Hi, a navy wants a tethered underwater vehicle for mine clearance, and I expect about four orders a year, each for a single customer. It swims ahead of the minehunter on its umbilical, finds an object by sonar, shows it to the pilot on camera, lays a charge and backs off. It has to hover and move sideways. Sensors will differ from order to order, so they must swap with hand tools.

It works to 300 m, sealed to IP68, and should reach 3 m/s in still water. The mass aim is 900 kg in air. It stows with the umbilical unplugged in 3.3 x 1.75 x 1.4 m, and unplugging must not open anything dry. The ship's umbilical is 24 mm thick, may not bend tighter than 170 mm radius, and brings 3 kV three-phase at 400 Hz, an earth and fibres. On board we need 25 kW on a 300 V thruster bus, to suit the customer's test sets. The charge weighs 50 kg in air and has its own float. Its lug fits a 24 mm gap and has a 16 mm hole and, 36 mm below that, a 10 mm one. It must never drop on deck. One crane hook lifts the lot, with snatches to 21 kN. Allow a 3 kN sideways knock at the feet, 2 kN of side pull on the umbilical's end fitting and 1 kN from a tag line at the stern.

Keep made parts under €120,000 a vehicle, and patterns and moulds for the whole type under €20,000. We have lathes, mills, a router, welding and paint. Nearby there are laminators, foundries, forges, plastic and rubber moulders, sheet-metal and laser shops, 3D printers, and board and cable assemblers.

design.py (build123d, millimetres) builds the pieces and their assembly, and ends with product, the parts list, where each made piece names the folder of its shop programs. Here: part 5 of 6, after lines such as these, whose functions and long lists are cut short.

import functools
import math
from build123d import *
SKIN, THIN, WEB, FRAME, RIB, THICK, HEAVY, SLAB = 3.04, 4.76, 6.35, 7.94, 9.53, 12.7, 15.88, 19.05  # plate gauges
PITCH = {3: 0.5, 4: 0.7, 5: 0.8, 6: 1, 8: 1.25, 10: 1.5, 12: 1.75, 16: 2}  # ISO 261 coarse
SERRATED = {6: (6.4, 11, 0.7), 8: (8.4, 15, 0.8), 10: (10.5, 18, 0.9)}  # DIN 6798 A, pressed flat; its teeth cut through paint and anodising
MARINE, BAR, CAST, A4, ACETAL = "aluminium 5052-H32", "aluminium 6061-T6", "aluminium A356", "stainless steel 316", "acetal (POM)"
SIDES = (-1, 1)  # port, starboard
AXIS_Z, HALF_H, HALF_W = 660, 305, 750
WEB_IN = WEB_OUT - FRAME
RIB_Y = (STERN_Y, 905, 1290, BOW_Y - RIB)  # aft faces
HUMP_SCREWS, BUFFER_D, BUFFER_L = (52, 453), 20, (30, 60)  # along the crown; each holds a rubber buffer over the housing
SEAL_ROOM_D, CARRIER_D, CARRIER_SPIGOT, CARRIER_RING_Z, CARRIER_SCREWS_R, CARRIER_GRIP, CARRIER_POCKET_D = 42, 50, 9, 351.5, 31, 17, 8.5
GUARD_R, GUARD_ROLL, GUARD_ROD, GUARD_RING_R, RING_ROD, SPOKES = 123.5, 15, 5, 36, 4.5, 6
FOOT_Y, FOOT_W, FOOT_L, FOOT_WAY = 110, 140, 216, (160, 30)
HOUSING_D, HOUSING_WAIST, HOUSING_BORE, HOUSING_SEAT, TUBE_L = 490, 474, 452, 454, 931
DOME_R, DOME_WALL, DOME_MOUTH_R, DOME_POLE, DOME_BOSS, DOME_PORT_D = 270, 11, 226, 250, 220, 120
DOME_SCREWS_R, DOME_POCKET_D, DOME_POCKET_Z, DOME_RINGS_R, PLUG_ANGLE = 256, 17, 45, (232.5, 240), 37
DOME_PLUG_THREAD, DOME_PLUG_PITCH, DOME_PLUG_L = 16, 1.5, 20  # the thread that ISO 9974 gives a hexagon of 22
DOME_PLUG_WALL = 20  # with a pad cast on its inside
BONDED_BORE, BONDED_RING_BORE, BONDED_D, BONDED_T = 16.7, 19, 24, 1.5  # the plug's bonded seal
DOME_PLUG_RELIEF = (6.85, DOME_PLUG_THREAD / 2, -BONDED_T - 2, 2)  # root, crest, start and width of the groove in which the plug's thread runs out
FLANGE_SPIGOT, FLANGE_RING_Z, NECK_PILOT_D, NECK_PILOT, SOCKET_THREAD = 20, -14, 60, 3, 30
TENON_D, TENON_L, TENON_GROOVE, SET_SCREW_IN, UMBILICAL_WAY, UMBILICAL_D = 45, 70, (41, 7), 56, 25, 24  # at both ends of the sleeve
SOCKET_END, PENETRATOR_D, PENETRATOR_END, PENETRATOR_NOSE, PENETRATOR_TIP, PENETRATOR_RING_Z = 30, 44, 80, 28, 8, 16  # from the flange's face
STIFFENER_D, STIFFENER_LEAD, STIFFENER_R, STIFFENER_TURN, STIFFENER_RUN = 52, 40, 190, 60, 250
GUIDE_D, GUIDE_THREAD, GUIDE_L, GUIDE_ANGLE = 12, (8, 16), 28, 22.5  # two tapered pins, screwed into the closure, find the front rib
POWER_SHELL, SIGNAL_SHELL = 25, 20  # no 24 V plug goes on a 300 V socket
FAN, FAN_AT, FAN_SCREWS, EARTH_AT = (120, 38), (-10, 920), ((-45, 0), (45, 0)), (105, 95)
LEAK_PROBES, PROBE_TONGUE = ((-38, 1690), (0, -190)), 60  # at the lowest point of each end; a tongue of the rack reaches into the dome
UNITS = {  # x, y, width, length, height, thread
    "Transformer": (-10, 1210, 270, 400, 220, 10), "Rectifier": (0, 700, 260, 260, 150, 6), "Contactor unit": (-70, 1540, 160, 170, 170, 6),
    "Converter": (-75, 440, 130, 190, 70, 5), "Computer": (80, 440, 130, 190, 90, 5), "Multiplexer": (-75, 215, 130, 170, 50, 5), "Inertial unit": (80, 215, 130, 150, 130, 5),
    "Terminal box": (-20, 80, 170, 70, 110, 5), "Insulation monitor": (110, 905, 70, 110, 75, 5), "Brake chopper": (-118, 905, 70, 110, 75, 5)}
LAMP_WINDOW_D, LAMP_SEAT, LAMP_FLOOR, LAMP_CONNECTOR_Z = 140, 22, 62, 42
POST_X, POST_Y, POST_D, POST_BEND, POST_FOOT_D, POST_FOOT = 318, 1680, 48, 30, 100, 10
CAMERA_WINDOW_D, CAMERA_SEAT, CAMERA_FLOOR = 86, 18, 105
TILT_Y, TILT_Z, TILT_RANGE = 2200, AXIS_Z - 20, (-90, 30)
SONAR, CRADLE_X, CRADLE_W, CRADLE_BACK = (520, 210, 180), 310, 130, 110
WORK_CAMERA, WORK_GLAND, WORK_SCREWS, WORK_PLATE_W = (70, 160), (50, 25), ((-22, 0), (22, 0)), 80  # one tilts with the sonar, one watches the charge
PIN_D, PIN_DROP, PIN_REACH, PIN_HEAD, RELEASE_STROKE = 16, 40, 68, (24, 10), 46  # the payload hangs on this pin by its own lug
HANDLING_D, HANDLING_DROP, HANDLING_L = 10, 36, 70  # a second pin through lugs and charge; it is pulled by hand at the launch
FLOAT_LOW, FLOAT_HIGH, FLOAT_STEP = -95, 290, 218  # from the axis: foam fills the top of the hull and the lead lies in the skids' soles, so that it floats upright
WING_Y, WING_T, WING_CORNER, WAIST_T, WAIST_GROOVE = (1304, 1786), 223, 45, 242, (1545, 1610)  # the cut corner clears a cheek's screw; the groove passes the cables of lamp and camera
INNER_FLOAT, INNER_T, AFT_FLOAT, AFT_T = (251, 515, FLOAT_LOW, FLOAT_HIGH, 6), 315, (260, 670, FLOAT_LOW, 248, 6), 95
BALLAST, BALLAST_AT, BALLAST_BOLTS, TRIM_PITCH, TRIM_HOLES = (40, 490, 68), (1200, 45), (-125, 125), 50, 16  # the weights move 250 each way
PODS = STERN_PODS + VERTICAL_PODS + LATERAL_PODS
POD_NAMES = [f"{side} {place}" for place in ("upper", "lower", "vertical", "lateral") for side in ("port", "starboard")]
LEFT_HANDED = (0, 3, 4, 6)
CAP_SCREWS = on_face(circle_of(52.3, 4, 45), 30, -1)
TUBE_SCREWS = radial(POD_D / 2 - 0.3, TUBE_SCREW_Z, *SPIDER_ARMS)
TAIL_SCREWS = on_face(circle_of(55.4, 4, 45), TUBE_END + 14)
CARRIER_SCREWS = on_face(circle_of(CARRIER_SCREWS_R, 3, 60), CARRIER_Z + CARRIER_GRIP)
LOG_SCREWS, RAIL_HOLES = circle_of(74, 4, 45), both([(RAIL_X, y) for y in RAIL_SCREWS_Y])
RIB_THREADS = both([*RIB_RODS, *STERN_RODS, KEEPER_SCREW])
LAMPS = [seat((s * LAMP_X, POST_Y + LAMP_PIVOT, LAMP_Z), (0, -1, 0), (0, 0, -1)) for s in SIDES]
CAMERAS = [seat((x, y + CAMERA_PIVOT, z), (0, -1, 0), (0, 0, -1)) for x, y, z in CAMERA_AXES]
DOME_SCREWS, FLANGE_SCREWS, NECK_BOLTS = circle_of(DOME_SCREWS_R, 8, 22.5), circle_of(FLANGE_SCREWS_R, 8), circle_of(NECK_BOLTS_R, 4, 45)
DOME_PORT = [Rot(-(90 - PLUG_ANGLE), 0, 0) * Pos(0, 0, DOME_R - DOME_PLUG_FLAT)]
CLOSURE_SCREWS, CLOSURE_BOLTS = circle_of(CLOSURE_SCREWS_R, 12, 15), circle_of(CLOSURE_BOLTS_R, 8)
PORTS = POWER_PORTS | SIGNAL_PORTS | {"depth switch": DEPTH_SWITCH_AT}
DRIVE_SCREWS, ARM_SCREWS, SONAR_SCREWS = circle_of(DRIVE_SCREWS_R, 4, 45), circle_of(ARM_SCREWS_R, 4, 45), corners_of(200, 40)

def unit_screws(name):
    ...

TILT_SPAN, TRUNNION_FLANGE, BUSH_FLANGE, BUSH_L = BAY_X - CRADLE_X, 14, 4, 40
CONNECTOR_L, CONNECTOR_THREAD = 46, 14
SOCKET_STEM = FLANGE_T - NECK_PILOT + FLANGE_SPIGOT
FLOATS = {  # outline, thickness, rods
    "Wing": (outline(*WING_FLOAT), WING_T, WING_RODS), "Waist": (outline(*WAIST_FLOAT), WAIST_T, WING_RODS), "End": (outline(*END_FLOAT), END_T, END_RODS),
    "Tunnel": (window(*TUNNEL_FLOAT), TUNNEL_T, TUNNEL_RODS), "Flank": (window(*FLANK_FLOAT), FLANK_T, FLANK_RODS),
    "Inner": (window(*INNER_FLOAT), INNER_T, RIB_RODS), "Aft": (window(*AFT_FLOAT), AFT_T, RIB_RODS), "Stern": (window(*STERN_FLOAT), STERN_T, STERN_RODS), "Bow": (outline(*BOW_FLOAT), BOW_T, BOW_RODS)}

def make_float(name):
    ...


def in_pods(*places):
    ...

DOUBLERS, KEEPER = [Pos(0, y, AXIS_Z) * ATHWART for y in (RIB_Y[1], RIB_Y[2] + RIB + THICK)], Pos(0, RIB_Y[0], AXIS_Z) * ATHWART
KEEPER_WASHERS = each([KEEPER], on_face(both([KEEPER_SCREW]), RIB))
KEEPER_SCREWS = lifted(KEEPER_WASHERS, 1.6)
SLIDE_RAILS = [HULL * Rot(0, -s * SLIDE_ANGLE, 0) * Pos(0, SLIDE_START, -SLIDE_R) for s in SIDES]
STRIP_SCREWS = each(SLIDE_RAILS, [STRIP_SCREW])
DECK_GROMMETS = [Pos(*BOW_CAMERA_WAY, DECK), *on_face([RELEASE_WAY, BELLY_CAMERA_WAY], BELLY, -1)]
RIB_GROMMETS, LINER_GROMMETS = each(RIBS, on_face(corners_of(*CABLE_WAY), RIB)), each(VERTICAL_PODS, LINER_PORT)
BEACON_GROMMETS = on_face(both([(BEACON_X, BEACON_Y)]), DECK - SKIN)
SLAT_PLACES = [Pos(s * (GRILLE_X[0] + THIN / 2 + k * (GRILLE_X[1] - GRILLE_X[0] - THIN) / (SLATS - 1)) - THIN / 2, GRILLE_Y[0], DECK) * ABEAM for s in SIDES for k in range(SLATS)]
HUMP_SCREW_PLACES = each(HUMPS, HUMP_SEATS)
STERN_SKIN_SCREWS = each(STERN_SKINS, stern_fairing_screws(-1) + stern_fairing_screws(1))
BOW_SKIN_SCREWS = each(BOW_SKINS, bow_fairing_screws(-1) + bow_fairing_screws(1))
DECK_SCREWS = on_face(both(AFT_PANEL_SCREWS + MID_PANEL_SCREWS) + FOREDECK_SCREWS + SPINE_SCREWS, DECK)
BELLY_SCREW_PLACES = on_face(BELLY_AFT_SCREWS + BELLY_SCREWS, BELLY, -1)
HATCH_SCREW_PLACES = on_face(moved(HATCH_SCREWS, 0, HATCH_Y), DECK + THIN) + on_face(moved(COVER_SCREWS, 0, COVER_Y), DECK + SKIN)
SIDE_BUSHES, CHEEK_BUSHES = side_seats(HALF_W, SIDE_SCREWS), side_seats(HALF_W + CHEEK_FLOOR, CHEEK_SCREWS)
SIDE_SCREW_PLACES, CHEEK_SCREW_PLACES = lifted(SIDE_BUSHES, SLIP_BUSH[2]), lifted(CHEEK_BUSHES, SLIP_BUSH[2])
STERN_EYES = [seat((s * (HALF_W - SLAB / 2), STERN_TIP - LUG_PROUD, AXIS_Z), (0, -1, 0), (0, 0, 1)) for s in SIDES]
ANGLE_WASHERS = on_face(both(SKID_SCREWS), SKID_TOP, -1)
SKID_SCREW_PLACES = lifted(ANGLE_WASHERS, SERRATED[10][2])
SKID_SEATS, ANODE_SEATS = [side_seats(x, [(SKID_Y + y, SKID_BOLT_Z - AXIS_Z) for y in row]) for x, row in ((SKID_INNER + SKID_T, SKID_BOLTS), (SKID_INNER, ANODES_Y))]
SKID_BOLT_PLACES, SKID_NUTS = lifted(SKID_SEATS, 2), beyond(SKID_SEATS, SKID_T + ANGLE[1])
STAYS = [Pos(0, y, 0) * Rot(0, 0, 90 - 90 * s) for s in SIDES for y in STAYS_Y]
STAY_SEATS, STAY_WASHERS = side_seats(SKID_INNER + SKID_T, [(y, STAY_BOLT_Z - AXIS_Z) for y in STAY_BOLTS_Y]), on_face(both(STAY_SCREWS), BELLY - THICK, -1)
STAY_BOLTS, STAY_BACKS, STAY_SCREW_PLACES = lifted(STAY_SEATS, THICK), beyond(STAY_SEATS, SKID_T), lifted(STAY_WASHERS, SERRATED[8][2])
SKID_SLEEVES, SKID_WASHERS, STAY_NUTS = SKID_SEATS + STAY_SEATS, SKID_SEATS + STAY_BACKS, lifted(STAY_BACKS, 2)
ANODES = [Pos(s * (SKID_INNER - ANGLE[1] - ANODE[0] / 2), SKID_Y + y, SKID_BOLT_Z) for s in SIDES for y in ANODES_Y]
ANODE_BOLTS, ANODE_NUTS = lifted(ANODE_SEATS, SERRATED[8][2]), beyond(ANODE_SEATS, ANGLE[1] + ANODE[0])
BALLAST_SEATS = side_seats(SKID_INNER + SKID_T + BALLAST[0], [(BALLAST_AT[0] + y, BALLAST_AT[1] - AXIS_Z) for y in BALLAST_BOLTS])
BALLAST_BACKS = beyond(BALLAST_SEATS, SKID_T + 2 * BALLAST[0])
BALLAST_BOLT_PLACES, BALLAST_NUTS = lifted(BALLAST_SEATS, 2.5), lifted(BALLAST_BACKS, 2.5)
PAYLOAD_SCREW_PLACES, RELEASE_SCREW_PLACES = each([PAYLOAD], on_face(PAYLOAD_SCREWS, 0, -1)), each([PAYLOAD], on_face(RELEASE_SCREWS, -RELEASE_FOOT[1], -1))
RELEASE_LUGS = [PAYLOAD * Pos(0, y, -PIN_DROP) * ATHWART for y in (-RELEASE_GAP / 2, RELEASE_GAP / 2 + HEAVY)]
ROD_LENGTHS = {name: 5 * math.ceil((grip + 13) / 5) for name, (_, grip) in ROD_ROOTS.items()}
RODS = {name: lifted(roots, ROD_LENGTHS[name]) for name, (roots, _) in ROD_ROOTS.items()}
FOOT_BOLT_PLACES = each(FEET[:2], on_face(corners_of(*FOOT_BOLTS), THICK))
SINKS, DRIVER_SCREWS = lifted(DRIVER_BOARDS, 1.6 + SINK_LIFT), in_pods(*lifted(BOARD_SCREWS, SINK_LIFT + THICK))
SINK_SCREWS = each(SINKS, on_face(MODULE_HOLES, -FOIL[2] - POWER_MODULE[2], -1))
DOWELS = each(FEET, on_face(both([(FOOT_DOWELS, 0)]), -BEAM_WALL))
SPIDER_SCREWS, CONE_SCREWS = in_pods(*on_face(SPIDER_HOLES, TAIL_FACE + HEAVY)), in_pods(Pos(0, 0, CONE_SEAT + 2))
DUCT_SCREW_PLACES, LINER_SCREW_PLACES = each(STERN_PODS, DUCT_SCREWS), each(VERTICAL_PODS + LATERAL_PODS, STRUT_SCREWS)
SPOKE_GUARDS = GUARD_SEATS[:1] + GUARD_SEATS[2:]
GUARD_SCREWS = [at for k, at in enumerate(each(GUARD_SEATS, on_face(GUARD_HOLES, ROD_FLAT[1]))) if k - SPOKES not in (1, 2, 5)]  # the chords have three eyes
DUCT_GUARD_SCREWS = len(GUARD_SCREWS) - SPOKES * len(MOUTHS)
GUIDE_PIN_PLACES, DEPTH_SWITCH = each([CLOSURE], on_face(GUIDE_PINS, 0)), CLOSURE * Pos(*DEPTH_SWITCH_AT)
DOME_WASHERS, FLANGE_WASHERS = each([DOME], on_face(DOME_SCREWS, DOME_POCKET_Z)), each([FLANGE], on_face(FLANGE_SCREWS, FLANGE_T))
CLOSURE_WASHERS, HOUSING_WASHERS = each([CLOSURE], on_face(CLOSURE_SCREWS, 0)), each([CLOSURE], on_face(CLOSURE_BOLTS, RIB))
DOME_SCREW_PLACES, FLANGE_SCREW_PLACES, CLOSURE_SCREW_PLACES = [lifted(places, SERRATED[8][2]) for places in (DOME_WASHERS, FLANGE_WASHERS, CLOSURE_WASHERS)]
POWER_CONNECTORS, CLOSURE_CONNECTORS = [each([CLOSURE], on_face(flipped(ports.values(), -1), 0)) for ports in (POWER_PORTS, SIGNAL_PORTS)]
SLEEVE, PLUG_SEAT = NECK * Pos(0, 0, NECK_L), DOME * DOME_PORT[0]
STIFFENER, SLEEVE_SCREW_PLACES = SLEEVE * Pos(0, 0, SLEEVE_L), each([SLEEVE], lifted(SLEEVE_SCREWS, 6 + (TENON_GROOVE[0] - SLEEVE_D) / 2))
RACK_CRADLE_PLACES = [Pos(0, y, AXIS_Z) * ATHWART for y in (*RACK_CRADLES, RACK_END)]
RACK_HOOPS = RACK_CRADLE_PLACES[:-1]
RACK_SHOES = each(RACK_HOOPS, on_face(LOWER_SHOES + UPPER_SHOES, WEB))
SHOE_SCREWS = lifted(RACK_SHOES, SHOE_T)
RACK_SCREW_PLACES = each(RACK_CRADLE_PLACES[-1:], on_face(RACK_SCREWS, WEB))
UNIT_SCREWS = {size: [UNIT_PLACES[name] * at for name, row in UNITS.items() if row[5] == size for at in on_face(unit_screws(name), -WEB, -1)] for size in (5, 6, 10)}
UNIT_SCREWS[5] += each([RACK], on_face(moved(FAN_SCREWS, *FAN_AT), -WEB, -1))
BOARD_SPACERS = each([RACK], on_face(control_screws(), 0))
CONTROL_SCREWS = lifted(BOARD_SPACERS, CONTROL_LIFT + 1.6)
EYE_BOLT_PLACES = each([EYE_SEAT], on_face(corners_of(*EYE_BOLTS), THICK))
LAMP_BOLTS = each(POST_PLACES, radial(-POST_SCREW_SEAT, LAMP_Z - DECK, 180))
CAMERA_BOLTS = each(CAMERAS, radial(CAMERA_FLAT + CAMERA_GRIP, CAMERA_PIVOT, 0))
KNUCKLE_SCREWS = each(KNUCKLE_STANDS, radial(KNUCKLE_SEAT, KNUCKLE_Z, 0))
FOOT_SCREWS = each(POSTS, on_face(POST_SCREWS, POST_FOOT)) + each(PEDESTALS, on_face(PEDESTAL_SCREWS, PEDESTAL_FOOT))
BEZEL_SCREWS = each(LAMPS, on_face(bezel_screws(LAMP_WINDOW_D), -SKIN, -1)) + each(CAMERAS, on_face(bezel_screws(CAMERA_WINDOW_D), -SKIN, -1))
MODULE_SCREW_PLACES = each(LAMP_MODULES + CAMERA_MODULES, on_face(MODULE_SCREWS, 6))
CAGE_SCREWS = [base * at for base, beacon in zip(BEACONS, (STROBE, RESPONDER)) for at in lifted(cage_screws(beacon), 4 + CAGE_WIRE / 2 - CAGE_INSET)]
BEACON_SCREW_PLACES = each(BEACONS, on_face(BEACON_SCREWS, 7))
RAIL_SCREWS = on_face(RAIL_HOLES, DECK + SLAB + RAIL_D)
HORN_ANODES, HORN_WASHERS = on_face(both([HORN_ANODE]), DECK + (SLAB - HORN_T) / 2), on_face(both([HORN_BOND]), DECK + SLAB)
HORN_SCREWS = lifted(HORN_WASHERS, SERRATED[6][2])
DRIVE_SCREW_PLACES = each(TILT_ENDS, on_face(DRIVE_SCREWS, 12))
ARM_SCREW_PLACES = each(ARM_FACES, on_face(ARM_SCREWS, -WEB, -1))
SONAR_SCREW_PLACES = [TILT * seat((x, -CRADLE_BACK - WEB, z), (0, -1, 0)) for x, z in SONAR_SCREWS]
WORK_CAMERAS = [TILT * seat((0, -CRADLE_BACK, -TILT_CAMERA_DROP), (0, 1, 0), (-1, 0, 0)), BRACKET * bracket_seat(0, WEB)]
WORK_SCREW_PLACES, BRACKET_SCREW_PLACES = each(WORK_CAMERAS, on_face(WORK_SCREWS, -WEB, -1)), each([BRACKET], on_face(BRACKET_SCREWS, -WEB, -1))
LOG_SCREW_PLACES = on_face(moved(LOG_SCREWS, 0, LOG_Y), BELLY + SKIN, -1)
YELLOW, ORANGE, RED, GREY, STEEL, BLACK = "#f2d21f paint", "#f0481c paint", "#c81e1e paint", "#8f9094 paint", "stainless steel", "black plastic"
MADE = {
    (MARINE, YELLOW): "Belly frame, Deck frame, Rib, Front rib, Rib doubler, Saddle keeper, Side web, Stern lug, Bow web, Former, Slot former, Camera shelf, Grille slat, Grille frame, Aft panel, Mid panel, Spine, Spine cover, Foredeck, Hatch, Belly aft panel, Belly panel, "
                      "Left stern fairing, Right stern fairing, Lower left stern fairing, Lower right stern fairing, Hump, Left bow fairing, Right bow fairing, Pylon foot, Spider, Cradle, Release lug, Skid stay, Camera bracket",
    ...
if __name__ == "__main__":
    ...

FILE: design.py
    FASTENERS = {
        "ISO7380 M3x12": "Sink screw", "ISO7380 M4x12": "Bezel screw, Guard screw", "ISO7380 M5x8": "Clip screw", "ISO7380 M5x10": "Deck screw, Belly screw, Stern screw, Bow screw, Hump screw", "ISO7380 M5x16": "Hatch screw, Beacon screw", "ISO7380 M6x20": "Stand screw", "ISO7380 M6x30": "Side screw, Horn screw",
        "ISO7380 M6x40": "Cheek screw", "ISO4762 M10x20": "Skid screw", "ISO7380 M8x55": "Bow guard screw", "ISO10642 M5x16": "Tube screw, Strip screw", "ISO10642 M6x40": "Duct screw", "ISO4026 M6x6": "Sleeve screw", "ISO4026 M4x4": "Cage screw",
        "ISO4762 M3x30": "Driver screw", "ISO4762 M3x16": "Control screw", "ISO4762 M4x14": "Module screw", "ISO4762 M6x16": "Work camera screw, Bracket screw", "ISO4762 M4x22": "Nose screw", "ISO4762 M4x25": "Tail screw, Carrier screw", "ISO4762 M5x16": "Small unit screw",
        "ISO4762 M6x20": "Strut screw, Power unit screw, Log screw, Shoe screw, Release screw", "ISO4762 M6x12": "Earth screw", "ISO4762 M6x28": "Spider screw", "ISO4762 M8x20": "Rack screw, Sonar screw, Arm screw, Tilt screw, Keeper screw",
        "ISO4762 M8x25": "Saddle screw, Cone screw, Flange screw, Stay screw", "ISO4762 M8x30": "Payload screw", "ISO4762 M8x35": "Closure screw", "ISO4762 M8x65": "Dome screw", "ISO4762 M10x25": "Transformer screw",
        "ISO4762 M10x30": "Housing screw", "ISO10642 M10x40": "Neck screw", "ISO4762 M12x30": "Camera screw", "ISO4762 M12x50": "Knuckle screw", "ISO4762 M12x80": "Lamp screw", "ISO4017 M8x55": "Skid bolt", "ISO4017 M8x60": "Stay bolt", "ISO4017 M8x40": "Anode bolt", "ISO4017 M10x130": "Ballast bolt",
        "ISO4017 M10x110": "Foot bolt", "ISO4017 M16x90": "Eye plate bolt", "ISO7040 M8": "Skid nut, Stay nut, Anode nut, Float nut", "ISO7040 M10": "Ballast nut, Foot nut", "ISO7089 M8": "Keeper washer", "ISO2338 8x18": "Foot dowel"}

    def thread(male, size, start, end, pitch=None):
        return {"male": male, "d": size, "pitch": pitch or PITCH[size], "from": list(start), "to": list(end)}

    def stem(length, size=16, pitch=1.5):
        return [thread(True, size, (0, 0, 0), (0, 0, -length), pitch)]

    def bought(name, material, finish, grams, threads=None, **more):
        return {"bought": name, "material": material, "finish": finish, "grams": grams, **({"threads": threads} if threads else {}), **more}

    def unit(name, text, finish, grams):
        return bought(text, "aluminium and electronics", finish, grams, [thread(False, UNITS[name][5], (x, y, 0), (x, y, 20)) for x, y in unit_screws(name)])

    def o_ring(bore, cord):
        return {"bought": f"ORING {round(bore, 1):g}x{cord:g}", "material": "rubber NBR", "finish": "black rubber"}

    def foam(block):
        size = block.bounding_box().size
        return bought(f"rigid closed-cell PVC buoyancy block {size.X:.0f} x {size.Y:.0f} x {size.Z:.0f}, cut and drilled, 250 kg/m3, rated 300 m", "cross-linked PVC", YELLOW, round(block.volume * 0.25e-3))

    def grommet(size, grams):
        return bought(f"slit rubber grommet {size}", "rubber NBR", "black rubber", grams, flexible=True)

    def serrated(size, grams):
        return bought(f"serrated lock washer DIN6798 A {SERRATED[size][0]}, stainless A4", A4, STEEL, grams)

    MOTOR = "frameless brushless motor 104 x 110, bore 30, 20 N m, peak 32 N m, 1800 rpm, 300 V 14 A, Hall sensors, for oil"
    ROTATOR = "oil-filled worm gear motor, 60:1 self-locking, 24 V 20 W, 30 N m, absolute encoder, double shaft seal, two hard stops"
    SEAL = "mechanical face seal 25 x 40, silicon carbide on carbon, spring-loaded, with rubber bellows and cup"
    PLUG_SEAL, WASHER = f"bonded seal M{DOME_PLUG_THREAD}, {BONDED_BORE} x {BONDED_D} x {BONDED_T}, nitrile, 400 bar", bought("large washer ISO7093 M8, 24 x 2, stainless A4", A4, STEEL, 6.2)
    CONNECTOR = bought(f"wet-mate bulkhead connector M16 x 1.5, shell {SIGNAL_SHELL}, 8 contacts for supply and data, with keyed plug and O-ring, 50 V 5 A", "titanium and rubber", BLACK, 70, stem(CONNECTOR_THREAD))
    POWER_CONNECTOR = bought(f"wet-mate bulkhead connector M16 x 1.5, shell {POWER_SHELL}, 2 power, earth and 4 signal contacts, with keyed plug and O-ring, 600 V 25 A", "titanium and rubber", BLACK, 95, stem(CONNECTOR_THREAD))
    ACTUATOR = f"oil-filled linear actuator, 24 V 30 W, 800 N, stroke {RELEASE_STROKE}, self-locking screw, end switches, CAN, with {PIN_D} mm pin and moulded lead, rated 300 m"
    PIECES = {name: {"folder": name.lower().replace(" ", "_"), "material": material, "finish": finish} for (material, finish), names in MADE.items() for name in names.split(", ")}
    PIECES |= {name: {"bought": size, "material": A4, "finish": STEEL} for size, names in FASTENERS.items() for name in names.split(", ")}
    PIECES |= {f"{name} rod": {"bought": f"ROD M8x{length}", "material": A4, "finish": STEEL} for name, length in ROD_LENGTHS.items()}
    PIECES |= {f"{name} float": foam(make_float(name)) for name in FLOATS}
    PIECES |= {f"{name} buffer": bought(f"rubber buffer {BUFFER_D} x {length} with stainless M5 nut", "rubber NBR", "black rubber", round(0.42 * length), [thread(False, 5, (0, 0, 0), (0, 0, -8))])
               for name, length in zip(("Short", "Long"), BUFFER_L)}
    PIECES |= {
        "Stator": bought(MOTOR, "laminated silicon steel and copper", "copper", 4300), "Rotor": bought(MOTOR, "steel ring with neodymium magnets", "nickel", 2100),
        # The bearings are 6203 C3 and 6005 C3 (ISO 5753-1, group 3): their m5 seats take up a normal clearance
        "Front bearing inner": {"bought": "BEARING 6203"}, "Front bearing outer": {"bought": "BEARING 6203"}, "Thrust bearing inner": {"bought": "BEARING 6005"}, "Thrust bearing outer": {"bought": "BEARING 6005"},
        "Bore circlip": bought("bore circlip DIN 472 47 x 1.75, groove 49.5 x 1.85", "spring steel", "blackened steel", 6.5, flexible=True),
        "Shaft circlip": bought("shaft circlip DIN 471 25 x 1.2, groove 23.9 x 1.3", "spring steel", "blackened steel", 1.8, flexible=True),
        "Face seal": bought(SEAL, "rubber NBR and carbon", STEEL, 60), "Seal seat": bought(SEAL, "rubber NBR and silicon carbide", "dark grey plastic", 16),
        "Diaphragm": bought("rolling diaphragm, cylinder 76, piston 64, flange 94, stroke 16", "rubber NBR", "black rubber", 16),
        "Graphite foil": bought("graphite thermal interface foil 44 x 22 x 0.2, 5 W/mK, punched for SDIP-25L", "graphite", "dark grey plastic", 0.3),
        "Power module": bought("three-phase IGBT power module STGIPS30C60, SDIP-25L, 600 V 30 A", "epoxy and copper", BLACK, 13),
        "Link capacitor": bought("film capacitor 22 uF 450 V, 12 A ripple, with wire leads", "polypropylene and epoxy", "blue plastic", 32),
        "Cone lock washer": bought("wedge-locking washer pair DIN25201 M8, 8.7 x 13.5 x 2, stainless A4", A4, STEEL, 1.2),
        "Plug seal ring": bought(PLUG_SEAL, A4, STEEL, 2), "Plug seal lip": bought(PLUG_SEAL, "rubber NBR", "black rubber", 0.13),
        "Penetrator": bought("moulded cable plug 44 x 72, keyed, with potted aramid grip, 30 kN, 3 kV 6 A, earth and fibres, rated 300 m", "titanium and polyurethane", BLACK, 260),
        "Umbilical socket": bought("bulkhead socket M30 x 1.5 with O-ring and plug-ended tail, keyed, 3 kV 6 A, earth on its shell, and fibres, rated 300 m open", "titanium and PEEK", STEEL, 170, stem(SOCKET_STEM, SOCKET_THREAD)),
        "Bend stiffener": bought(f"cable bend stiffener {STIFFENER_D} x {UMBILICAL_WAY}, bend radius {STIFFENER_R}, moulded on a stainless spigot", "polyurethane and stainless steel", BLACK, 1500),
        "Release case": bought(ACTUATOR, "aluminium", "black paint", 1250), "Release pin": bought(ACTUATOR, A4, STEEL, 165),
        "Release bush": bought("polymer plain bearing 16 x 18 x 15, for sea water", ACETAL, BLACK, 1.1),
        "Handling pin": bought(f"ball lock pin {HANDLING_D} x 60 with push button, stainless", A4, "red paint", 90),
        "Depth switch": bought("pressure switch M16 x 1.5 with O-ring, closes at 0.5 bar (5 m), bears 60 bar, contact 24 V 4 A", A4, STEEL, 110, stem(CONNECTOR_THREAD)),
        "Guide pin": bought(f"locating pin with tapered nose {GUIDE_D} x {GUIDE_L}, threaded end M{GUIDE_THREAD[0]}, stainless A4", A4, STEEL, 26, stem(GUIDE_THREAD[1], GUIDE_THREAD[0], None)),
        "Work camera": bought("subsea colour camera with LED ring lamp, 24 V 12 W, domed port, 100 degrees in water, video on a twisted pair, side connector, rated 300 m", "aluminium and acrylic", BLACK, 850,
                              [thread(False, 6, (x, y, 0), (x, y, 12)) for x, y in WORK_SCREWS]),
        **dict.fromkeys(("Stay washer", "Anode washer", "Dome washer", "Flange washer", "Closure washer"), serrated(8, 0.8)), "Housing washer": serrated(10, 1.2), "Angle washer": serrated(10, 1.2), "Horn washer": serrated(6, 0.4),
        "Rib grommet": grommet("70 x 60, 9.5 mm panel", 20), "Liner grommet": grommet("25 x 13, 8 mm panel", 6.5), "Beacon grommet": grommet("20 x 9, 8 mm panel", 4.6), "Deck grommet": grommet("25 x 9, 3 mm panel", 4.9),
        "Cable clip": bought("P-clip 10 mm, band 12 wide, rubber-lined stainless steel, M5", A4, STEEL, 6.5),
        "Propeller key": bought("parallel key DIN6885 A 6 x 6 x 32, stainless A4", A4, STEEL, 8.7),
        "Fill plug": bought("screw plug DIN908 M10x1 with seal, stainless A4, hexagon socket 5", A4, STEEL, 7.3, stem(8, 10, 1)),
        "Pod connector": POWER_CONNECTOR | {"finish": "#f2d21f plastic"}, "Power connector": POWER_CONNECTOR, "Closure connector": CONNECTOR, "Camera connector": CONNECTOR,
        "Lamp connector": CONNECTOR | {"bought": "wet-mate right-angle bulkhead connector M16 x 1.5 with keyed plug and O-ring, 50 V 10 A", "grams": 95},
        "Pod O-ring": o_ring(101, 2), "Carrier O-ring": o_ring(CARRIER_D - 3, 2), "Closure O-ring": o_ring(HOUSING_SEAT - 8.4, 5.33), "Neck O-ring": o_ring(DOME_PORT_D - 4.6, 3), "Lamp O-ring": o_ring(LAMP_WINDOW_D - 4.6, 3),
        "Camera O-ring": o_ring(CAMERA_WINDOW_D - 4.6, 3), "Inner dome O-ring": o_ring(2 * DOME_RINGS_R[0] - 3.53, 3.53), "Outer dome O-ring": o_ring(2 * DOME_RINGS_R[1] - 3.53, 3.53), "Penetrator O-ring": o_ring(PENETRATOR_NOSE - 3, 2),
        "Transformer": unit("Transformer", "transformer 30 kVA, 3 kV to 220 V three-phase, 400 Hz, class H, fan-cooled, loss 600 W", "dark grey paint", 72000),
        "Rectifier": unit("Rectifier", "rectifier with capacitor bank, 300 V 100 A", "aluminium", 14000),
        "Contactor unit": unit("Contactor unit", "DC contactor 300 V 100 A, coil 24 V, with precharge, earth bar, eight 25 A electronic breakers reset over CAN, and eight isolated 24 V and CAN ports", "grey paint", 6200),
        "Converter": unit("Converter", "isolated DC converter 300 V to 24 V, 600 W, fused", "aluminium", 2200),
        "Computer": unit("Computer", "embedded computer with Ethernet switch and six video inputs, 24 V 40 W", "black paint", 2400),
        "Multiplexer": unit("Multiplexer", "fibre-optic multiplexer with Ethernet, trigger output, one contact input, and relay contacts for stop loop and arming, 24 V 12 W", "blue paint", 1100),
        "Inertial unit": unit("Inertial unit", "fibre-optic inertial navigation unit with compass, 24 V 15 W", "blue paint", 3800),
        "Terminal box": unit("Terminal box", "terminal box with shrouded socket for 3 kV, earth and fibres", "grey paint", 1300),
        "Insulation monitor": unit("Insulation monitor", "insulation monitor for an unearthed 300 V DC bus, trips at 100 kOhm, relay contact, 24 V 4 W, earthed through its case", "grey paint", 450),
        "Brake chopper": unit("Brake chopper", "brake chopper with resistor for a 300 V DC bus, cuts in at 345 V, 10 ohm, 2 kJ a pulse, 100 W, with thermal cut-out", "aluminium", 900),
        "Fan": bought("fan 120 x 38, 24 V 18 W, 340 m3/h", "aluminium and PBT", BLACK, 390, [thread(False, 5, (x, y, 0), (x, y, 12)) for x, y in FAN_SCREWS]),
        "Leak probe": bought("two-pin water probe, M16 stem", "acetal and stainless steel", BLACK, 50, stem(FRAME + 4)),
        "Earth lug": bought("crimp ring lug M6 for 6 mm2, tinned", "copper", "tin", 2.5), "Earth lock washer": serrated(6, 0.4),
        "Board spacer": bought("aluminium spacer 3.2 x 6 x 10", "aluminium", "aluminium", 0.5),
        "Lamp module": bought("LED module 24 V 80 W with driver and reflector", "aluminium", "aluminium", 160), "Camera module": bought("colour camera module 24 V 4 W, video on a twisted pair", "aluminium and glass", BLACK, 220),
        "Strobe": bought("xenon strobe beacon 24 V 5 W, flashes from its own sealed NiMH reserve when surfaced without supply, rated 300 m, M16 stem", "glass and titanium", "chrome", 310, stem(18)),
        "Responder": bought("acoustic responder 24 V 10 W, answers as a transponder from its own sealed NiMH reserve without supply, rated 300 m, M16 stem", "polyurethane and titanium", BLACK, 560, stem(18)),
        "Depth sensor": bought("depth sensor 40 bar, 24 V, M16 stem", A4, STEEL, 160, stem(FRAME + 4)), "Altimeter": bought("echo altimeter 200 kHz, 24 V 2 W, M16 stem", "acetal and titanium", BLACK, 120, stem(FRAME + 4)),
        "Doppler log": bought("Doppler velocity log 600 kHz, 24 V 8 W", "titanium and polyurethane", BLACK, 3900, [thread(False, 6, (x, y, FRAME), (x, y, FRAME + 14)) for x, y in LOG_SCREWS]),
        "Sonar": bought("forward-looking multibeam sonar 400 kHz, 24 V 90 W, Ethernet, with polyurethane window", "aluminium and polyurethane", BLACK, 26000, [thread(False, 8, (x, -CRADLE_BACK, z), (x, 18 - CRADLE_BACK, z)) for x, z in SONAR_SCREWS]),
        "Rotator case": bought(ROTATOR, "aluminium", "black paint", 4200),
        "Rotator output": bought(ROTATOR, A4, STEEL, 850, [thread(False, 8, (x, y, 0), (x, y, TRUNNION_FLANGE)) for x, y in ARM_SCREWS]),
        "Float washer": WASHER, "Skid washer": WASHER, "Ballast washer": bought("large washer ISO7093 M10, 30 x 2.5, stainless A4", A4, STEEL, 12),
        "Ballast": bought("lead trim weight {1} x {2} x {0}".format(*BALLAST), "lead", "dark grey paint", round(math.prod(BALLAST) * 11.25e-3, -2)), "Anode": bought("zinc anode 130 x 40 x 20 with cast-in steel sleeve", "zinc", "zinc", 720),
        "Horn anode": bought("zinc anode 92 x 75 with M10 stud", "zinc", "zinc", 1600, [thread(True, 10, (0, 0, 0), (0, 0, SLAB - 2))]),
        "Stern eye": bought("eye bolt M10 x 24, stainless A4", A4, YELLOW, 100, stem(24, 10))}
    PIECES["Rib"]["threads"] = [thread(False, 8, (x, z, 0), (x, z, RIB)) for x, z in RIB_THREADS]
    PIECES["Dome plug"]["threads"] = [thread(True, DOME_PLUG_THREAD, (0, 0, DOME_PLUG_RELIEF[2]), (0, 0, -DOME_PLUG_L), DOME_PLUG_PITCH)]
    PIECES["Dome"]["threads"] = [thread(False, DOME_PLUG_THREAD, DOME_PORT[0].position, (DOME_PORT[0] * Pos(0, 0, -DOME_PLUG_WALL)).position, DOME_PLUG_PITCH)]

    # ============================================================ names of copies
    def named(name, *numbers):
        return [f"{name}-{n}" for n in numbers]

    def all_of(name, places):
        return named(name, *range(1, len(places) + 1))

    def of_pod(k, name, count=1):
        return named(name, *range(k * count + 1, (k + 1) * count + 1))

    def propeller_of(k):
        left = k in LEFT_HANDED
        return f"{'Left' if left else 'Right'} propeller-{sum((n in LEFT_HANDED) == left for n in range(k + 1))}"

    def xyz(vector):
        return [round(v, 4) + 0 for v in vector]

    def way(at, local=(0, 0, 1)):
        return xyz((at * Pos(*local)).position - at.position)

    FAIRING_NAMES = [[f"{level}{hand} stern fairing-1".capitalize() for hand in ("left", "right")] for level in ("", "lower ")]
    PYLON_NAMES = named("Upper pylon", 1, 2) + named("Lower pylon", 1, 2)
    LAMP_NAMES, MOUNT_NAMES = ["Port lamp body-1", "Starboard lamp body-1"], named("Knuckle", 1, 2) + ["Bow swivel-1"]
    BODIES = {"hull": ["Belly frame-1"], "sonar": ["Cradle-1", "Sonar-1", "Trunnion-1", "Rotator output-1", "Work camera-1", *named("Work camera screw", 1, 2), *named("Cable clip", 1, 2), *named("Clip screw", 1, 2),
                                                   *all_of("Sonar screw", SONAR_SCREW_PLACES), *all_of("Arm screw", ARM_SCREW_PLACES)]}

    BODIES |= {"release pin": ["Release pin-1"], "handling pin": ["Handling pin-1"]}
    for k, pod in enumerate(POD_NAMES):
        turning = ("Shaft", "Rotor", "Front bearing inner", "Shaft circlip", "Face seal", "Propeller key", "Hub cone", "Cone lock washer", "Cone screw")
        BODIES[f"{pod} rotor"] = [copy for name in turning for copy in of_pod(k, name)] + of_pod(k, "Thrust bearing inner", 2) + [propeller_of(k)]

    # ============================================================ joins
    # The frame's welds are stitched TIG fillets; the housing's girth weld fills its V down to the backing lip. Rotors and stators are bonded with retaining compound.
    # Every screw and rod without a lock nut has thread locker, and every wet one chromate-free jointing paste under its head; neither is listed
    def joined(how, first, others):
        return [[first, other, how] for other in others]

    RIB_NAMES = named("Rib", 1, 2, 3) + ["Front rib-1"]
    JOINS = joined("weld", "Belly frame-1", RIB_NAMES) + joined("weld", "Deck frame-1", RIB_NAMES + all_of("Grille slat", SLAT_PLACES) + named("Grille frame", 1, 2)) + joined("weld", "Yoke-1", named("Rib", 2, 3))
    JOINS += joined("weld", "Rib-1", named("Former", *range(1, 7))) + joined("weld", "Front rib-1", named("Former", *range(7, 11)))
    for k in range(2):
        JOINS += joined("weld", f"Side web-{k + 1}", ["Belly frame-1", "Deck frame-1", *RIB_NAMES, f"Camera shelf-{k + 1}", f"Tunnel mouth-{k + 5}", f"Stern lug-{k + 1}", f"Stern beam-{k + 1}"])
        JOINS += joined("weld", f"Rib doubler-{k + 1}", [f"Rib-{k + 2}", "Deck frame-1"]) + [["Payload mount-1", f"Release lug-{k + 1}", "weld"], [f"Release lug-{k + 1}", f"Release bush-{k + 1}", "press"]]
        JOINS += joined("weld", f"Stern beam-{k + 1}", of_pod(k, "Former", 3) + of_pod(k, "Slot former", 2) + of_pod(k, "Crush sleeve", 4)) + joined("weld", f"Bow beam-{k + 1}", of_pod(k + 3, "Former", 2))
        JOINS += joined("weld", f"Bow web-{k + 1}", ["Front rib-1", "Deck frame-1", "Belly frame-1"]) + joined("weld", f"Camera shelf-{k + 1}", ["Rib-3"]) + joined("weld", f"Slide rail-{k + 1}", RIB_NAMES)
        JOINS += joined("weld", f"Vertical liner-{k + 1}", of_pod(k, "Tunnel mouth", 2)) + joined("weld", f"Lateral liner-{k + 1}", [f"Tunnel mouth-{k + 5}"])
        JOINS += [["Belly frame-1", f"Tunnel mouth-{2 * k + 1}", "weld"], ["Deck frame-1", f"Tunnel mouth-{2 * k + 2}", "weld"]]
        JOINS += joined("weld", f"Hump-{k + 1}", FAIRING_NAMES[k])
    for k, pylon in enumerate(PYLON_NAMES):
        JOINS += joined("weld", pylon, [f"Pylon foot-{k + 1}", f"Saddle-{k + 1}"]) + joined("press", f"Stern beam-{k % 2 + 1}", of_pod(k, "Foot dowel", 2))
    for k in range(len(PODS)):
        JOINS += joined("press", f"Shaft-{k + 1}", of_pod(k, "Front bearing inner") + of_pod(k, "Thrust bearing inner", 2) + of_pod(k, "Face seal"))
        JOINS += [[f"Shaft-{k + 1}", f"Rotor-{k + 1}", "glue"], [f"Motor tube-{k + 1}", f"Stator-{k + 1}", "glue"], [f"Seal carrier-{k + 1}", f"Seal seat-{k + 1}", "press"]]
        JOINS += [[f"Heat sink-{k + 1}", f"Link capacitor-{k + 1}", "glue"], [f"Driver board-{k + 1}", f"Power module-{k + 1}", "solder"]]
    for k in range(len(SPOKE_GUARDS)):  # TIG, in a flat jig
        JOINS += joined("weld", f"Guard ring-{k + 1}", of_pod(k, "Guard spoke", SPOKES))
    JOINS += joined("weld", "Long chord-1", ["Short chord-1", "Cross rod-1"]) + [["Short chord-1", "Cross rod-1", "weld"]]
    JOINS += joined("weld", "Aft tube-1", ["Fore tube-1", "Band-1"]) + [["Saddle keeper-1", "Keeper pad-1", "glue"]]
    JOINS += joined("weld", "Rack floor-1", all_of("Rack cradle", RACK_CRADLE_PLACES) + all_of("Rack hoop", RACK_HOOPS)) + [["Eye plate-1", "Lifting eye-1", "weld"], ["Trunnion mount-1", "Trunnion bush-1", "press"]]

    # ============================================================ order of assembly
    UP, DOWN, FORE, AFT, ABOARD = [0, 0, 1], [0, 0, -1], [0, 1, 0], [0, -1, 0], ([-1, 0, 0], [1, 0, 0])

    def put(names, direction=None, travel=None):
        return [{"put": [names] if isinstance(names, str) else names, **({"from": direction, "travel": travel} if direction else {})}]

    def group(name, steps, direction=None, travel=None):
        return [{"group": name, "steps": steps}] + put(f"@{name}", direction, travel)

    def drive(name, places, travel, first=0, count=None):
        """Screws, nuts and plugs, each along its own axis; those that share one go in together."""
        sets = {}
        for n, at in list(enumerate(places))[first:None if count is None else first + count]:
            sets.setdefault(tuple(way(at)), []).append(f"{name}-{n + 1}")
        return [step for direction, names in sets.items() for step in put(names, list(direction), travel)]

    def steer(names, *moves):
        return [{"put": [name], "path": list(moves)} for name in names]

    def sides(name, travel):
        return [step for k in range(2) for step in put(f"{name}-{k + 1}", ABOARD[k], travel)]

    def guard(k, travel):
        out = way(SPOKE_GUARDS[k])
        return group(f"guard {k + 1}", put(f"Guard ring-{k + 1}") + put(of_pod(k, "Guard spoke", SPOKES), out, 10), out, travel)

    def pod_steps(k):
        nose, tail, one = way(PODS[k], (0, 0, -1)), way(PODS[k]), lambda name: f"{name}-{k + 1}"
        screws = lambda name, places, travel: drive(name, places, travel, k * len(places) // len(PODS), len(places) // len(PODS))
        front_ring, tail_ring = of_pod(k, "Pod O-ring", 2)
        bearings = list(zip(of_pod(k, "Thrust bearing inner", 2), of_pod(k, "Thrust bearing outer", 2)))
        steps = put(one("Tail housing")) + put(tail_ring, nose, 20) + [s for pair in bearings[::-1] for s in put(list(pair), nose, 50)] + put(one("Bore circlip"), nose, 30)
        # The shaft is pressed into its bearings with the rotor on it, and out again the same way; its circlip and the seal are reached from the propeller's end
        shaft = put(one("Shaft")) + put(one("Rotor"), nose, 150) + put([one("Front bearing inner"), one("Front bearing outer")], nose, 20)
        steps += group(f"shaft {k + 1}", shaft, nose, 140) + put(one("Shaft circlip"), tail, 100) + put(one("Face seal"), tail, 100)
        carrier = put(one("Seal carrier")) + put(one("Seal seat"), nose, 35) + put(one("Carrier O-ring"), nose, 10)
        steps += group(f"carrier {k + 1}", carrier, tail, 90) + screws("Carrier screw", in_pods(*CARRIER_SCREWS), 85)
        steps += group(f"motor {k + 1}", put(one("Motor tube")) + put(one("Stator"), tail, 150), nose, 170) + screws("Tail screw", in_pods(*TAIL_SCREWS), 45)
        steps += group(f"front {k + 1}", put(one("Front housing")) + put(front_ring, tail, 15), nose, 40) + screws("Tube screw", in_pods(*TUBE_SCREWS), 20)
        driver = put(one("Heat sink")) + put(one("Graphite foil"), tail, 15) + put(one("Power module"), tail, 25) + screws("Sink screw", SINK_SCREWS, 20)
        driver += put(one("Driver board"), tail, 10) + put(one("Link capacitor"), nose, 10)
        steps += put(one("Pod connector"), way(PODS[k], (1, 0, 0)), 20) + group(f"driver {k + 1}", driver, nose, 70) + screws("Driver screw", DRIVER_SCREWS, 75)
        steps += put(one("Diaphragm"), nose, 20) + put(one("Piston"), nose, 20) + put(one("Compensator spring"), nose, 40) + put(one("Nose cap"), nose, 50) + screws("Nose screw", in_pods(*CAP_SCREWS), 55)
        steps += put(one("Fill plug"), way(PODS[k], (1, 0, 0)), 15) + put(one("Spider"), tail, 100) + screws("Spider screw", SPIDER_SCREWS, 105)
        return steps + put(one("Propeller key"), way(PODS[k], (1, 0, 0)), 20) + put(propeller_of(k), tail, 60) + put(one("Hub cone"), tail, 20) + put(one("Cone lock washer"), tail, 20) + screws("Cone screw", CONE_SCREWS, 40)

    def optics_steps(kind, body, k, module):
        out = way((LAMPS + CAMERAS)[module], (0, 0, -1))
        window_steps = put(f"{kind} window-{k + 1}") + put(f"{kind} O-ring-{k + 1}", [-v for v in out], 15)
        return (put(body) + put(f"{kind} connector-{k + 1}", DOWN, 25) + put(f"{kind} module-{k + 1}", out, 115) + drive("Module screw", MODULE_SCREW_PLACES, 120, 2 * module, 2)
                + group(f"{kind.lower()} pane {k + 1}", window_steps, out, 40) + put(f"{kind} bezel-{k + 1}", out, 20) + drive("Bezel screw", BEZEL_SCREWS, 15, 4 * module, 4))

    # The ribs are welded on a mandrel, which keeps their bores and the rails in line for the housing; cameras are panned before their knuckles go on
    ORDER = put("Belly frame-1") + put(RIB_NAMES, UP, 620) + put(all_of("Slide rail", SLIDE_RAILS), AFT, 1400) + put(all_of("Rib doubler", DOUBLERS), UP, 110) + put("Yoke-1", UP, 60) + put(named("Camera shelf", 1, 2), UP, 100) + group("deck", put("Deck frame-1") + put(all_of("Grille slat", SLAT_PLACES), DOWN, 20) + put(named("Grille frame", 1, 2), UP, 20), UP, 70)
    ORDER += put(named("Former", *range(1, 7)), AFT, 50)
    for k in range(2):
        ORDER += group(f"stern beam {k + 1}", put(f"Stern beam-{k + 1}") + put(of_pod(k, "Crush sleeve", 4), UP, 70) + put(of_pod(k, "Slot former", 2), AFT, 200), AFT, 260)
    ORDER += sides("Bow web", 300) + put(named("Former", *range(7, 11)), FORE, 650) + put(named("Bow beam", 1, 2), FORE, 400)
    for k in range(2):
        ORDER += group(f"vertical tunnel {k + 1}", put(f"Vertical liner-{k + 1}") + put(f"Tunnel mouth-{2 * k + 1}", DOWN, 20) + put(f"Tunnel mouth-{2 * k + 2}", UP, 20), UP, 620)
    ORDER += sides("Side web", 30) + sides("Stern lug", 20)
    for k in range(2):
        ORDER += group(f"lateral tunnel {k + 1}", put(f"Lateral liner-{k + 1}") + put(f"Tunnel mouth-{k + 5}", ABOARD[k], 20), ABOARD[k], 270)
    ORDER += drive("Foot dowel", DOWELS, 40) + drive("Rib grommet", RIB_GROMMETS, 20) + drive("Beacon grommet", BEACON_GROMMETS, 20)
    ORDER += put(all_of("Slide strip", SLIDE_RAILS), AFT, 1400) + drive("Strip screw", STRIP_SCREWS, 25)
    for k in range(4, 8):
        ORDER += group(POD_NAMES[k] + " thruster", pod_steps(k), way(PODS[k]), 560)
    for n, at in enumerate(LINER_SCREW_PLACES):
        behind_liner = [[-math.copysign(290, at.position.X), 0, 0], [0, 40, -250]] * (way(at) == AFT)  # up through the belly, then along the rib
        ORDER += [{"put": [f"Strut screw-{n + 1}"], "path": [way(at, (0, 0, 25)), *behind_liner]}]
    ORDER += [s for k in range(3, 9) for s in guard(k, 55)] + drive("Guard screw", GUARD_SCREWS, 60, DUCT_GUARD_SCREWS) + drive("Liner grommet", LINER_GROMMETS, 15)
    # The large floats go in along the housing's bore, before the housing
    FLOAT_DIP, ASTERN = [0, 0, -(FLOAT_LOW + FLOAT_HIGH) / 2], [0, -1900, 0]
    FLOAT_WAYS = {  # of the starboard ones
        "Wing": [FLOAT_DIP, [WING_T / 2 - WEB_IN, 0, 0], ASTERN], "Waist": [FLOAT_DIP, [WING_T + WAIST_T / 2 - WEB_IN, 0, 0], ASTERN],
        "Inner": [[-140, 20, 0], FLOAT_DIP, [140 - sum(INNER_FLOAT[:2]) / 2, 0, 0], ASTERN], "Flank": [[0, 0, -90], [200, 0, 0]], "Aft": [[0, 67, 0], [0, 0, -620]],
        "Tunnel": [[-44, 0, 0], [0, 0, -43], [-255, 0, 0], [0, 0, -67], [-300, 0, 0], ASTERN], "Bow": [[0, 0, -20], [0, 520, -200]]}
    for k, side in enumerate(SIDES):
        ORDER += [{"put": [f"{name} float-{k + 1}"], "path": [[side * x, y, z] for x, y, z in path]} for name, path in FLOAT_WAYS.items()]
        ORDER += [{"put": [f"End float-{k + n}"], "path": [[-side * inboard, 0, 0], [0, 0, 300]]} for n, inboard in ((1, 146), (3, 40))] + put(f"Stern float-{k + 1}", UP, 420)
        ORDER += put(of_pod(k, "Wing rod", 2), ABOARD[k], 500) + put(of_pod(k, "End rod", 4) + of_pod(k, "Tunnel rod", 2), ABOARD[k], 280)
    for name, travel in (("Inner", -345), ("Aft", 130)):
        ORDER += [{"put": [f"{name} rod-{n + 1}"], "path": [[0, travel, 0], [-round(at.position.X), 0, round(AXIS_Z + 100 - at.position.Z)], ASTERN]} for n, at in enumerate(RODS[name])]
    ORDER += put(all_of("Stern rod", RODS["Stern"]), AFT, 140) + put(all_of("Flank rod", RODS["Flank"]) + all_of("Bow rod", RODS["Bow"]), UP, 420)
    exits = {"Wing": (130, [0, 0, -100], ASTERN), "End": (30, [0, 0, 300]), "Tunnel": (30, [0, 0, -620]), "Flank": (25,), "Inner": (17, [0, 0, -620]), "Aft": (17, [0, 0, -620]), "Stern": (30, [0, 0, 300]), "Bow": (25, [0, 600, 0])}
    rod_ways = [[way(at, (0, 0, exits[name][0])), *(exits[name][1:] or [[math.copysign(60, at.position.X), 0, 0]])] for name, places in RODS.items() for at in places]  # off the rod's end, then out by the nearest opening, or by the side
    ORDER += [{"put": [f"Float {kind}-{n + 1}"], "path": path} for kind in ("washer", "nut") for n, path in enumerate(rod_ways)]
    rack = put("Rack floor-1") + put(all_of("Rack cradle", RACK_CRADLE_PLACES), DOWN, 30) + put(all_of("Rack hoop", RACK_HOOPS), UP, 30) + drive("Rack shoe", RACK_SHOES, 15) + drive("Shoe screw", SHOE_SCREWS, 25)
    rack += put([f"{name}-1" for name in (*UNITS, "Fan")], UP, 30) + put(all_of("Leak probe", LEAK_PROBES), UP, 90)
    rack += drive("Transformer screw", UNIT_SCREWS[10], 100) + drive("Power unit screw", UNIT_SCREWS[6], 100) + drive("Small unit screw", UNIT_SCREWS[5], 100)
    rack += put("Earth lug-1", UP, 20) + put("Earth lock washer-1", UP, 20) + put("Earth screw-1", UP, 20)
    rack += drive("Board spacer", BOARD_SPACERS, 230) + put("Control board-1", UP, 230) + drive("Control screw", CONTROL_SCREWS, 230)
    closure = put("Closure-1") + put("Closure O-ring-1", AFT, 25) + put("Closure O-ring-2", AFT, 15) + drive("Closure connector", CLOSURE_CONNECTORS, 20) + drive("Power connector", POWER_CONNECTORS, 20)
    closure += put("Depth switch-1", FORE, 20) + drive("Guide pin", GUIDE_PIN_PLACES, 25)
    closure += group("rack", rack, AFT, 30) + drive("Rack screw", RACK_SCREW_PLACES, 30)
    dome = put("Dome-1") + put(["Inner dome O-ring-1", "Outer dome O-ring-1"], FORE, 15) + put(["Plug seal ring-1", "Plug seal lip-1"], way(PLUG_SEAT), 10) + put("Dome plug-1", way(PLUG_SEAT), 30)
    dome += group("socket", put("Umbilical flange-1") + put("Neck O-ring-1", FORE, 15) + put("Umbilical socket-1", AFT, 35), AFT, 30) + drive("Flange washer", FLANGE_WASHERS, 10) + drive("Flange screw", FLANGE_SCREW_PLACES, 30)
    housing = put("Fore tube-1") + put("Aft tube-1", AFT, 20) + put("Band-1", AFT, 70)
    housing += group("closure", closure, FORE, 2020) + drive("Closure washer", CLOSURE_WASHERS, 10) + drive("Closure screw", CLOSURE_SCREW_PLACES, 40)
    # The dome is held off by the slack in the socket's tail while that is plugged into the terminal box
    housing += group("dome", dome, AFT, 20) + drive("Dome washer", DOME_WASHERS, 80) + drive("Dome screw", DOME_SCREW_PLACES, 140)
    # The housing hangs in two slings round its waists. Its nose is set on the rails' ramps, the fore sling comes off at the aft rib, and it is pushed home onto its pins
    ORDER += group("housing", housing, AFT, 1900)
    ORDER += [{"put": [f"Housing {kind}-{n + 1}"], "path": [[0, 90, 0], [0, 560, -round(z)]]} for kind in ("washer", "screw") for n, (_, z) in enumerate(CLOSURE_BOLTS)]
    ORDER += group("keeper", put("Saddle keeper-1") + put("Keeper pad-1", DOWN, 20), UP, 110) + drive("Keeper washer", KEEPER_WASHERS, 10) + drive("Keeper screw", KEEPER_SCREWS, 25)
    ORDER += [{"put": ["Doppler log-1"], "path": [[0, 0, 40], [0, 620, 0]]}] + drive("Log screw", LOG_SCREW_PLACES, 30) + put("Altimeter-1", DOWN, 70) + put("Depth sensor-1", UP, 30)
    sonar = put("Cradle-1") + put("Trunnion-1", ABOARD[0], 20) + put(["Rotator output-1", "Rotator case-1"], ABOARD[1], 20) + drive("Arm screw", ARM_SCREW_PLACES, 30) + put("Sonar-1", FORE, 200) + drive("Sonar screw", SONAR_SCREW_PLACES, 30)
    sonar += put("Work camera-1", FORE, 220) + drive("Work camera screw", WORK_SCREW_PLACES, 25, 0, 2)
    sonar += put(named("Cable clip", 1, 2), AFT, 20) + put(named("Clip screw", 1, 2), AFT, 20) + group("trunnion mount", put("Trunnion mount-1") + put("Trunnion bush-1", ABOARD[1], 50), ABOARD[0], 60)
    ORDER += group("sonar head", sonar, FORE, 400)
    for k, at in enumerate(DRIVE_SCREW_PLACES):
        ORDER += [{"put": [f"Tilt screw-{k + 1}"], "path": [way(at, (0, 0, 25)), *([[0, 300, 0]] if at.position.Y > TILT_Y else [[0, -30, 0], [0, 0, -450]])]}]
    ORDER += [{"put": [name], "path": [[40, 0, 0], [0, 80, 0], [0, 0, -450]]} for kind in ("Cable clip", "Clip screw") for name in named(kind, 3, 4)]
    for k, pylon in enumerate(PYLON_NAMES):
        out = UP if k < 2 else DOWN
        ORDER += group(f"pylon {k + 1}", put(f"Pylon foot-{k + 1}") + put(pylon, out, 20) + put(f"Saddle-{k + 1}", out, 20))[:1] + steer([f"@pylon {k + 1}"], [0, 0, 16 * out[2]], [0, -320, 0])
    for n, at in enumerate(FOOT_BOLT_PLACES, 1):  # they come in past the pylons' edges
        ahead = at.position.Y > FOOT_Y
        ORDER += steer([f"Foot bolt-{n}"], *([[0, 0, 550]] if ahead else [[0, 0, 120], [0, -300, 0]]))
        ORDER += steer([f"Foot nut-{n}"], [0, 0, -30], *([[0, 130, 0], [0, 0, -400]] if ahead else [[0, -300, 0]]))
    for k, out in enumerate((UP, DOWN)):
        cover = put(f"Hump-{k + 1}") + put(FAIRING_NAMES[k], out, 300) + put([f"Short buffer-{k + 1}", f"Long buffer-{k + 1}"], (DOWN, UP)[k], 280)
        ORDER += group(f"stern cover {k + 1}", cover + drive("Hump screw", HUMP_SCREW_PLACES, 15, 2 * k, 2), out, 450)
        ORDER += put([f"Left bow fairing-{k + 1}", f"Right bow fairing-{k + 1}"], out, 300)
    ORDER += drive("Stern screw", STERN_SKIN_SCREWS, 15) + drive("Bow screw", BOW_SKIN_SCREWS, 15)
    ORDER += put([*named("Aft panel", 1, 2), *named("Mid panel", 1, 2), "Spine-1", "Foredeck-1"], UP, 150) + drive("Deck screw", DECK_SCREWS, 15) + put(["Hatch-1", "Spine cover-1"], UP, 20) + drive("Hatch screw", HATCH_SCREW_PLACES, 20)
    ORDER += put(["Belly aft panel-1", "Belly panel-1"], DOWN, 60) + drive("Belly screw", BELLY_SCREW_PLACES, 15) + drive("Deck grommet", DECK_GROMMETS, 15)
    ORDER += sides("Side plate", 30) + drive("Side bush", SIDE_BUSHES, 25) + drive("Side screw", SIDE_SCREW_PLACES, 35)
    ORDER += put("Port cheek-1", ABOARD[0], 30) + put("Starboard cheek-1", ABOARD[1], 30) + drive("Cheek bush", CHEEK_BUSHES, 45) + drive("Cheek screw", CHEEK_SCREW_PLACES, 55) + drive("Stern eye", STERN_EYES, 25)
    for k in range(4):
        ORDER += group(POD_NAMES[k] + " thruster", pod_steps(k), UP if k < 2 else DOWN, 150)
        for name, drop in zip(of_pod(k, "Saddle screw", 2), (45, 27)):  # the forward one through the hand hole
            ORDER += steer([name], way(PODS[k], (drop, 0, 0)), [SIDES[k % 2] * 120, 0, 0])
        ORDER += put((named("Upper duct", 1, 2) + named("Lower duct", 1, 2))[k], AFT, 160) + drive("Duct screw", DUCT_SCREW_PLACES, 45, 3 * k, 3)
    ORDER += [s for k in range(3) for s in guard(k, 20)] + group("chord guard", put("Long chord-1") + put("Short chord-1", AFT, 10) + put("Cross rod-1", AFT, 10), AFT, 20)
    ORDER += drive("Guard screw", GUARD_SCREWS, 20, 0, DUCT_GUARD_SCREWS)
    ORDER += put("Plinth-1", UP, 30) + group("lifting eye", put("Eye plate-1") + put("Lifting eye-1", UP, 20), UP, 30) + drive("Eye plate bolt", EYE_BOLT_PLACES, 100)
    for k, (base, top, wire) in enumerate((("Strobe base-1", "Strobe-1", "Strobe cage wire"), ("Responder base-1", "Responder-1", "Responder cage wire"))):
        ORDER += put(base, UP, 30) + drive("Beacon screw", BEACON_SCREW_PLACES, 20, 3 * k, 3) + put(top, UP, 30) + put(f"{wire}-1", UP, 120) + put(f"{wire}-2", UP, 130) + drive("Cage screw", CAGE_SCREWS, 10, 4 * k, 4)
    ORDER += put(named("Lamp post", 1, 2), UP, 30) + [s for n, at in enumerate(FOOT_SCREWS[:8], 1) for s in steer([f"Stand screw-{n}"], [0, 0, 25], [0, math.copysign(30, at.position.Y - POST_Y), 0], [0, 0, 200])]
    for k, body in enumerate(LAMP_NAMES):
        ORDER += put(f"Lamp neck-{k + 1}", ABOARD[k], 20) + group(f"lamp {k + 1}", optics_steps("Lamp", body, k, k), ABOARD[k], 40) + drive("Lamp screw", LAMP_BOLTS, 100, k, 1)
    ORDER += put(named("Knuckle stand", 1, 2), UP, 120) + drive("Stand screw", FOOT_SCREWS, 140, 8, 8)
    for k, mount in enumerate(MOUNT_NAMES):
        steps = optics_steps("Camera", f"Camera body-{k + 1}", k, k + 2) + put(mount, DOWN, 20) + drive("Camera screw", CAMERA_BOLTS, 200, k, 1)
        ORDER += group(f"camera {k + 1}", steps, UP, 120) + (drive("Knuckle screw", KNUCKLE_SCREWS, 70, k, 1) if k < 2 else drive("Stand screw", FOOT_SCREWS, 290, 16, 4))
    for k in range(2):
        ORDER += group(f"horn {k + 1}", put(f"Horn-{k + 1}") + put(f"Horn anode-{k + 1}", DOWN, 25), UP, 100)
    ORDER += drive("Horn washer", HORN_WASHERS, 10) + drive("Horn screw", HORN_SCREWS, 35) + put("Bow guard-1", UP, 60) + drive("Bow guard screw", RAIL_SCREWS, 60)
    release = put("Payload mount-1") + put(all_of("Release lug", RELEASE_LUGS), DOWN, 20) + put("Release bush-1", AFT, 20) + put("Release bush-2", FORE, 20)
    release += put(["Release case-1", "Release pin-1"], FORE, 80) + drive("Release screw", RELEASE_SCREW_PLACES, 70)
    ORDER += group("release", release, DOWN, 30) + drive("Payload screw", PAYLOAD_SCREW_PLACES, 35)
    ORDER += put("Camera bracket-1", DOWN, 30) + drive("Bracket screw", BRACKET_SCREW_PLACES, 25) + put("Work camera-2", way(WORK_CAMERAS[1]), 60) + drive("Work camera screw", WORK_SCREW_PLACES, 25, 2, 2)
    ORDER += put(named("Skid angle", 1, 2), DOWN, 30) + drive("Angle washer", ANGLE_WASHERS, 70) + drive("Skid screw", SKID_SCREW_PLACES, 80)
    ORDER += sides("Skid", 60) + drive("Skid sleeve", SKID_SLEEVES, 35) + drive("Skid washer", SKID_WASHERS, 10) + drive("Skid bolt", SKID_BOLT_PLACES, 60) + drive("Skid nut", SKID_NUTS, 20)
    ORDER += put(all_of("Skid stay", STAYS), DOWN, 300) + drive("Stay washer", STAY_WASHERS, 10) + drive("Stay screw", STAY_SCREW_PLACES, 30) + drive("Stay bolt", STAY_BOLTS, 65) + drive("Stay nut", STAY_NUTS, 20)
    ORDER += put(all_of("Anode", ANODES), DOWN, 60) + drive("Anode washer", ANODE_SEATS, 40) + drive("Anode bolt", ANODE_BOLTS, 75) + drive("Anode nut", ANODE_NUTS, 30)
    ORDER += [step for k in range(2) for step in put(of_pod(k, "Ballast", 2), ABOARD[k], 40)] + drive("Ballast washer", BALLAST_SEATS + BALLAST_BACKS, 10) + drive("Ballast bolt", BALLAST_BOLT_PLACES, 135) + drive("Ballast nut", BALLAST_NUTS, 20)
    termination = put("Umbilical neck-1") + put("Umbilical sleeve-1", AFT, 80) + put("Bend stiffener-1", AFT, 80) + drive("Sleeve screw", SLEEVE_SCREW_PLACES, 15)
    termination += group("penetrator", put("Penetrator-1") + put("Penetrator O-ring-1", FORE, 15), FORE, 90)
    ORDER += group("termination", termination, AFT, 40) + [step for name in all_of("Neck screw", NECK_BOLTS) for step in put(name, AFT, 80)] + put("Handling pin-1", AFT, HANDLING_L + 10)

    # 3 kV 400 Hz, 5.8 A: ship, umbilical, plug, socket, terminal box, transformer. The stop buttons at console and winch open the ship's contactor.
    #   So does water at either leak probe: it drops a relay on the control board, whose contact goes up the fibre; the ship's contactor holds only while that is seen
    #   closed, bar 5 s at switching on.
    # 220 V, 79 A: transformer, three single cores of 25 mm2 (90 C), rectifier.
    # 300 V, 85 A, unearthed: rectifier, two such cores, contactor unit (a 25 A breaker a thruster), power connector, 12 mm cable with 2 x 2.5 mm2, earth, 24 V and CAN, pod connector,
    #   driver board (14 A, peak 22 A; Hall inputs), stator. The pilot's demand is limited to 25 kW at the bus. The insulation monitor opens the stop loop on a leak to earth.
    #   The brake chopper burns what braking thrusters feed back. A pod that is cut off sees its own link rise, and lets its motor coast from 370 V.
    #   Each pod has an isolated 24 V and CAN port of its own in the contactor unit, so that motor current has no way back but its power core.
    # 24 V, 25 A, isolated from the bus: converter, to computer, multiplexer, inertial unit, monitor and fan, and to the control board, which holds the contactor's coil
    #   while link, stop loop and leak probes are good, switches the lamps (3.3 A each) and strobe, and feeds sonar (4 A), rotator (1.5 A), cameras (0.2 and 0.5 A),
    #   responder, Doppler log, altimeter, depth sensor and the pods' ports, each through a resettable fuse.
    # Release, 24 V, 1.3 A: dead until three things in series close: its high-side switch, by the controller; the multiplexer's arming contact, by a key at the console; and
    #   the depth switch, below 5 m. On deck the handling pin holds the charge as well, and the actuator is run for loading from a box plugged on its own lead.
    # Data share each unit's cable and part from it behind the closure: video and the sonar's Ethernet go to the computer, RS-485 (log, altimeter, depth) and
    #   CAN (rotator, release) to the control board and on to the computer; the computer reaches the pilot by multiplexer and fibre, which also trigger the responder.
    # Earth and anodes: the umbilical's earth core is screwed to the rack, and each pod's runs from the rack to its front housing. Serrated washers join
    #   flange, dome, tubes, closure, frame, horns and the bare skid angles, on which the zincs lie.
    # Cables pass ribs, deck and liners in grommets; the ties that hold them to the frame every 300 are left out
    def lead(diameter, *corners, finish="black rubber", bend=None):
        """A cable on the hull through straight runs and bends, of 3.6 diameters unless their radius is given."""
        points = [Vector(c) for c in corners]
        runs = [(b - a).normalized() for a, b in zip(points, points[1:])]
        through = [(points[0], runs[0])]
        for corner, before, after in zip(points[1:], runs, runs[1:]):
            reach = (bend or 3.6 * diameter) * math.tan(math.radians(before.get_angle(after)) / 2)
            through += [(corner - before * reach, before), (corner + after * reach, after)]
        return {"d": diameter, "finish": finish, "through": [["hull", xyz(p), xyz(d)] for p, d in [*through, (points[-1], runs[-1])]]}

    def spot(frame, *local):
        return (frame * Pos(*local)).position

    def plug(port, loop):
        """From where a cable turns, that far forward, into its plug on the closure."""
        x, z = PORTS[port]
        return [(x, loop, AXIS_Z + z), (x, RIB_Y[3] + CONNECTOR_L, AXIS_Z + z)]

    def inside(port, turn, shift=0):
        """From the back of a port on the closure, aft to where its lead turns."""
        x, z = PORTS[port]
        return [(x + shift, y, AXIS_Z + z) for y in (RIB_Y[3] - CONNECTOR_THREAD, turn)]
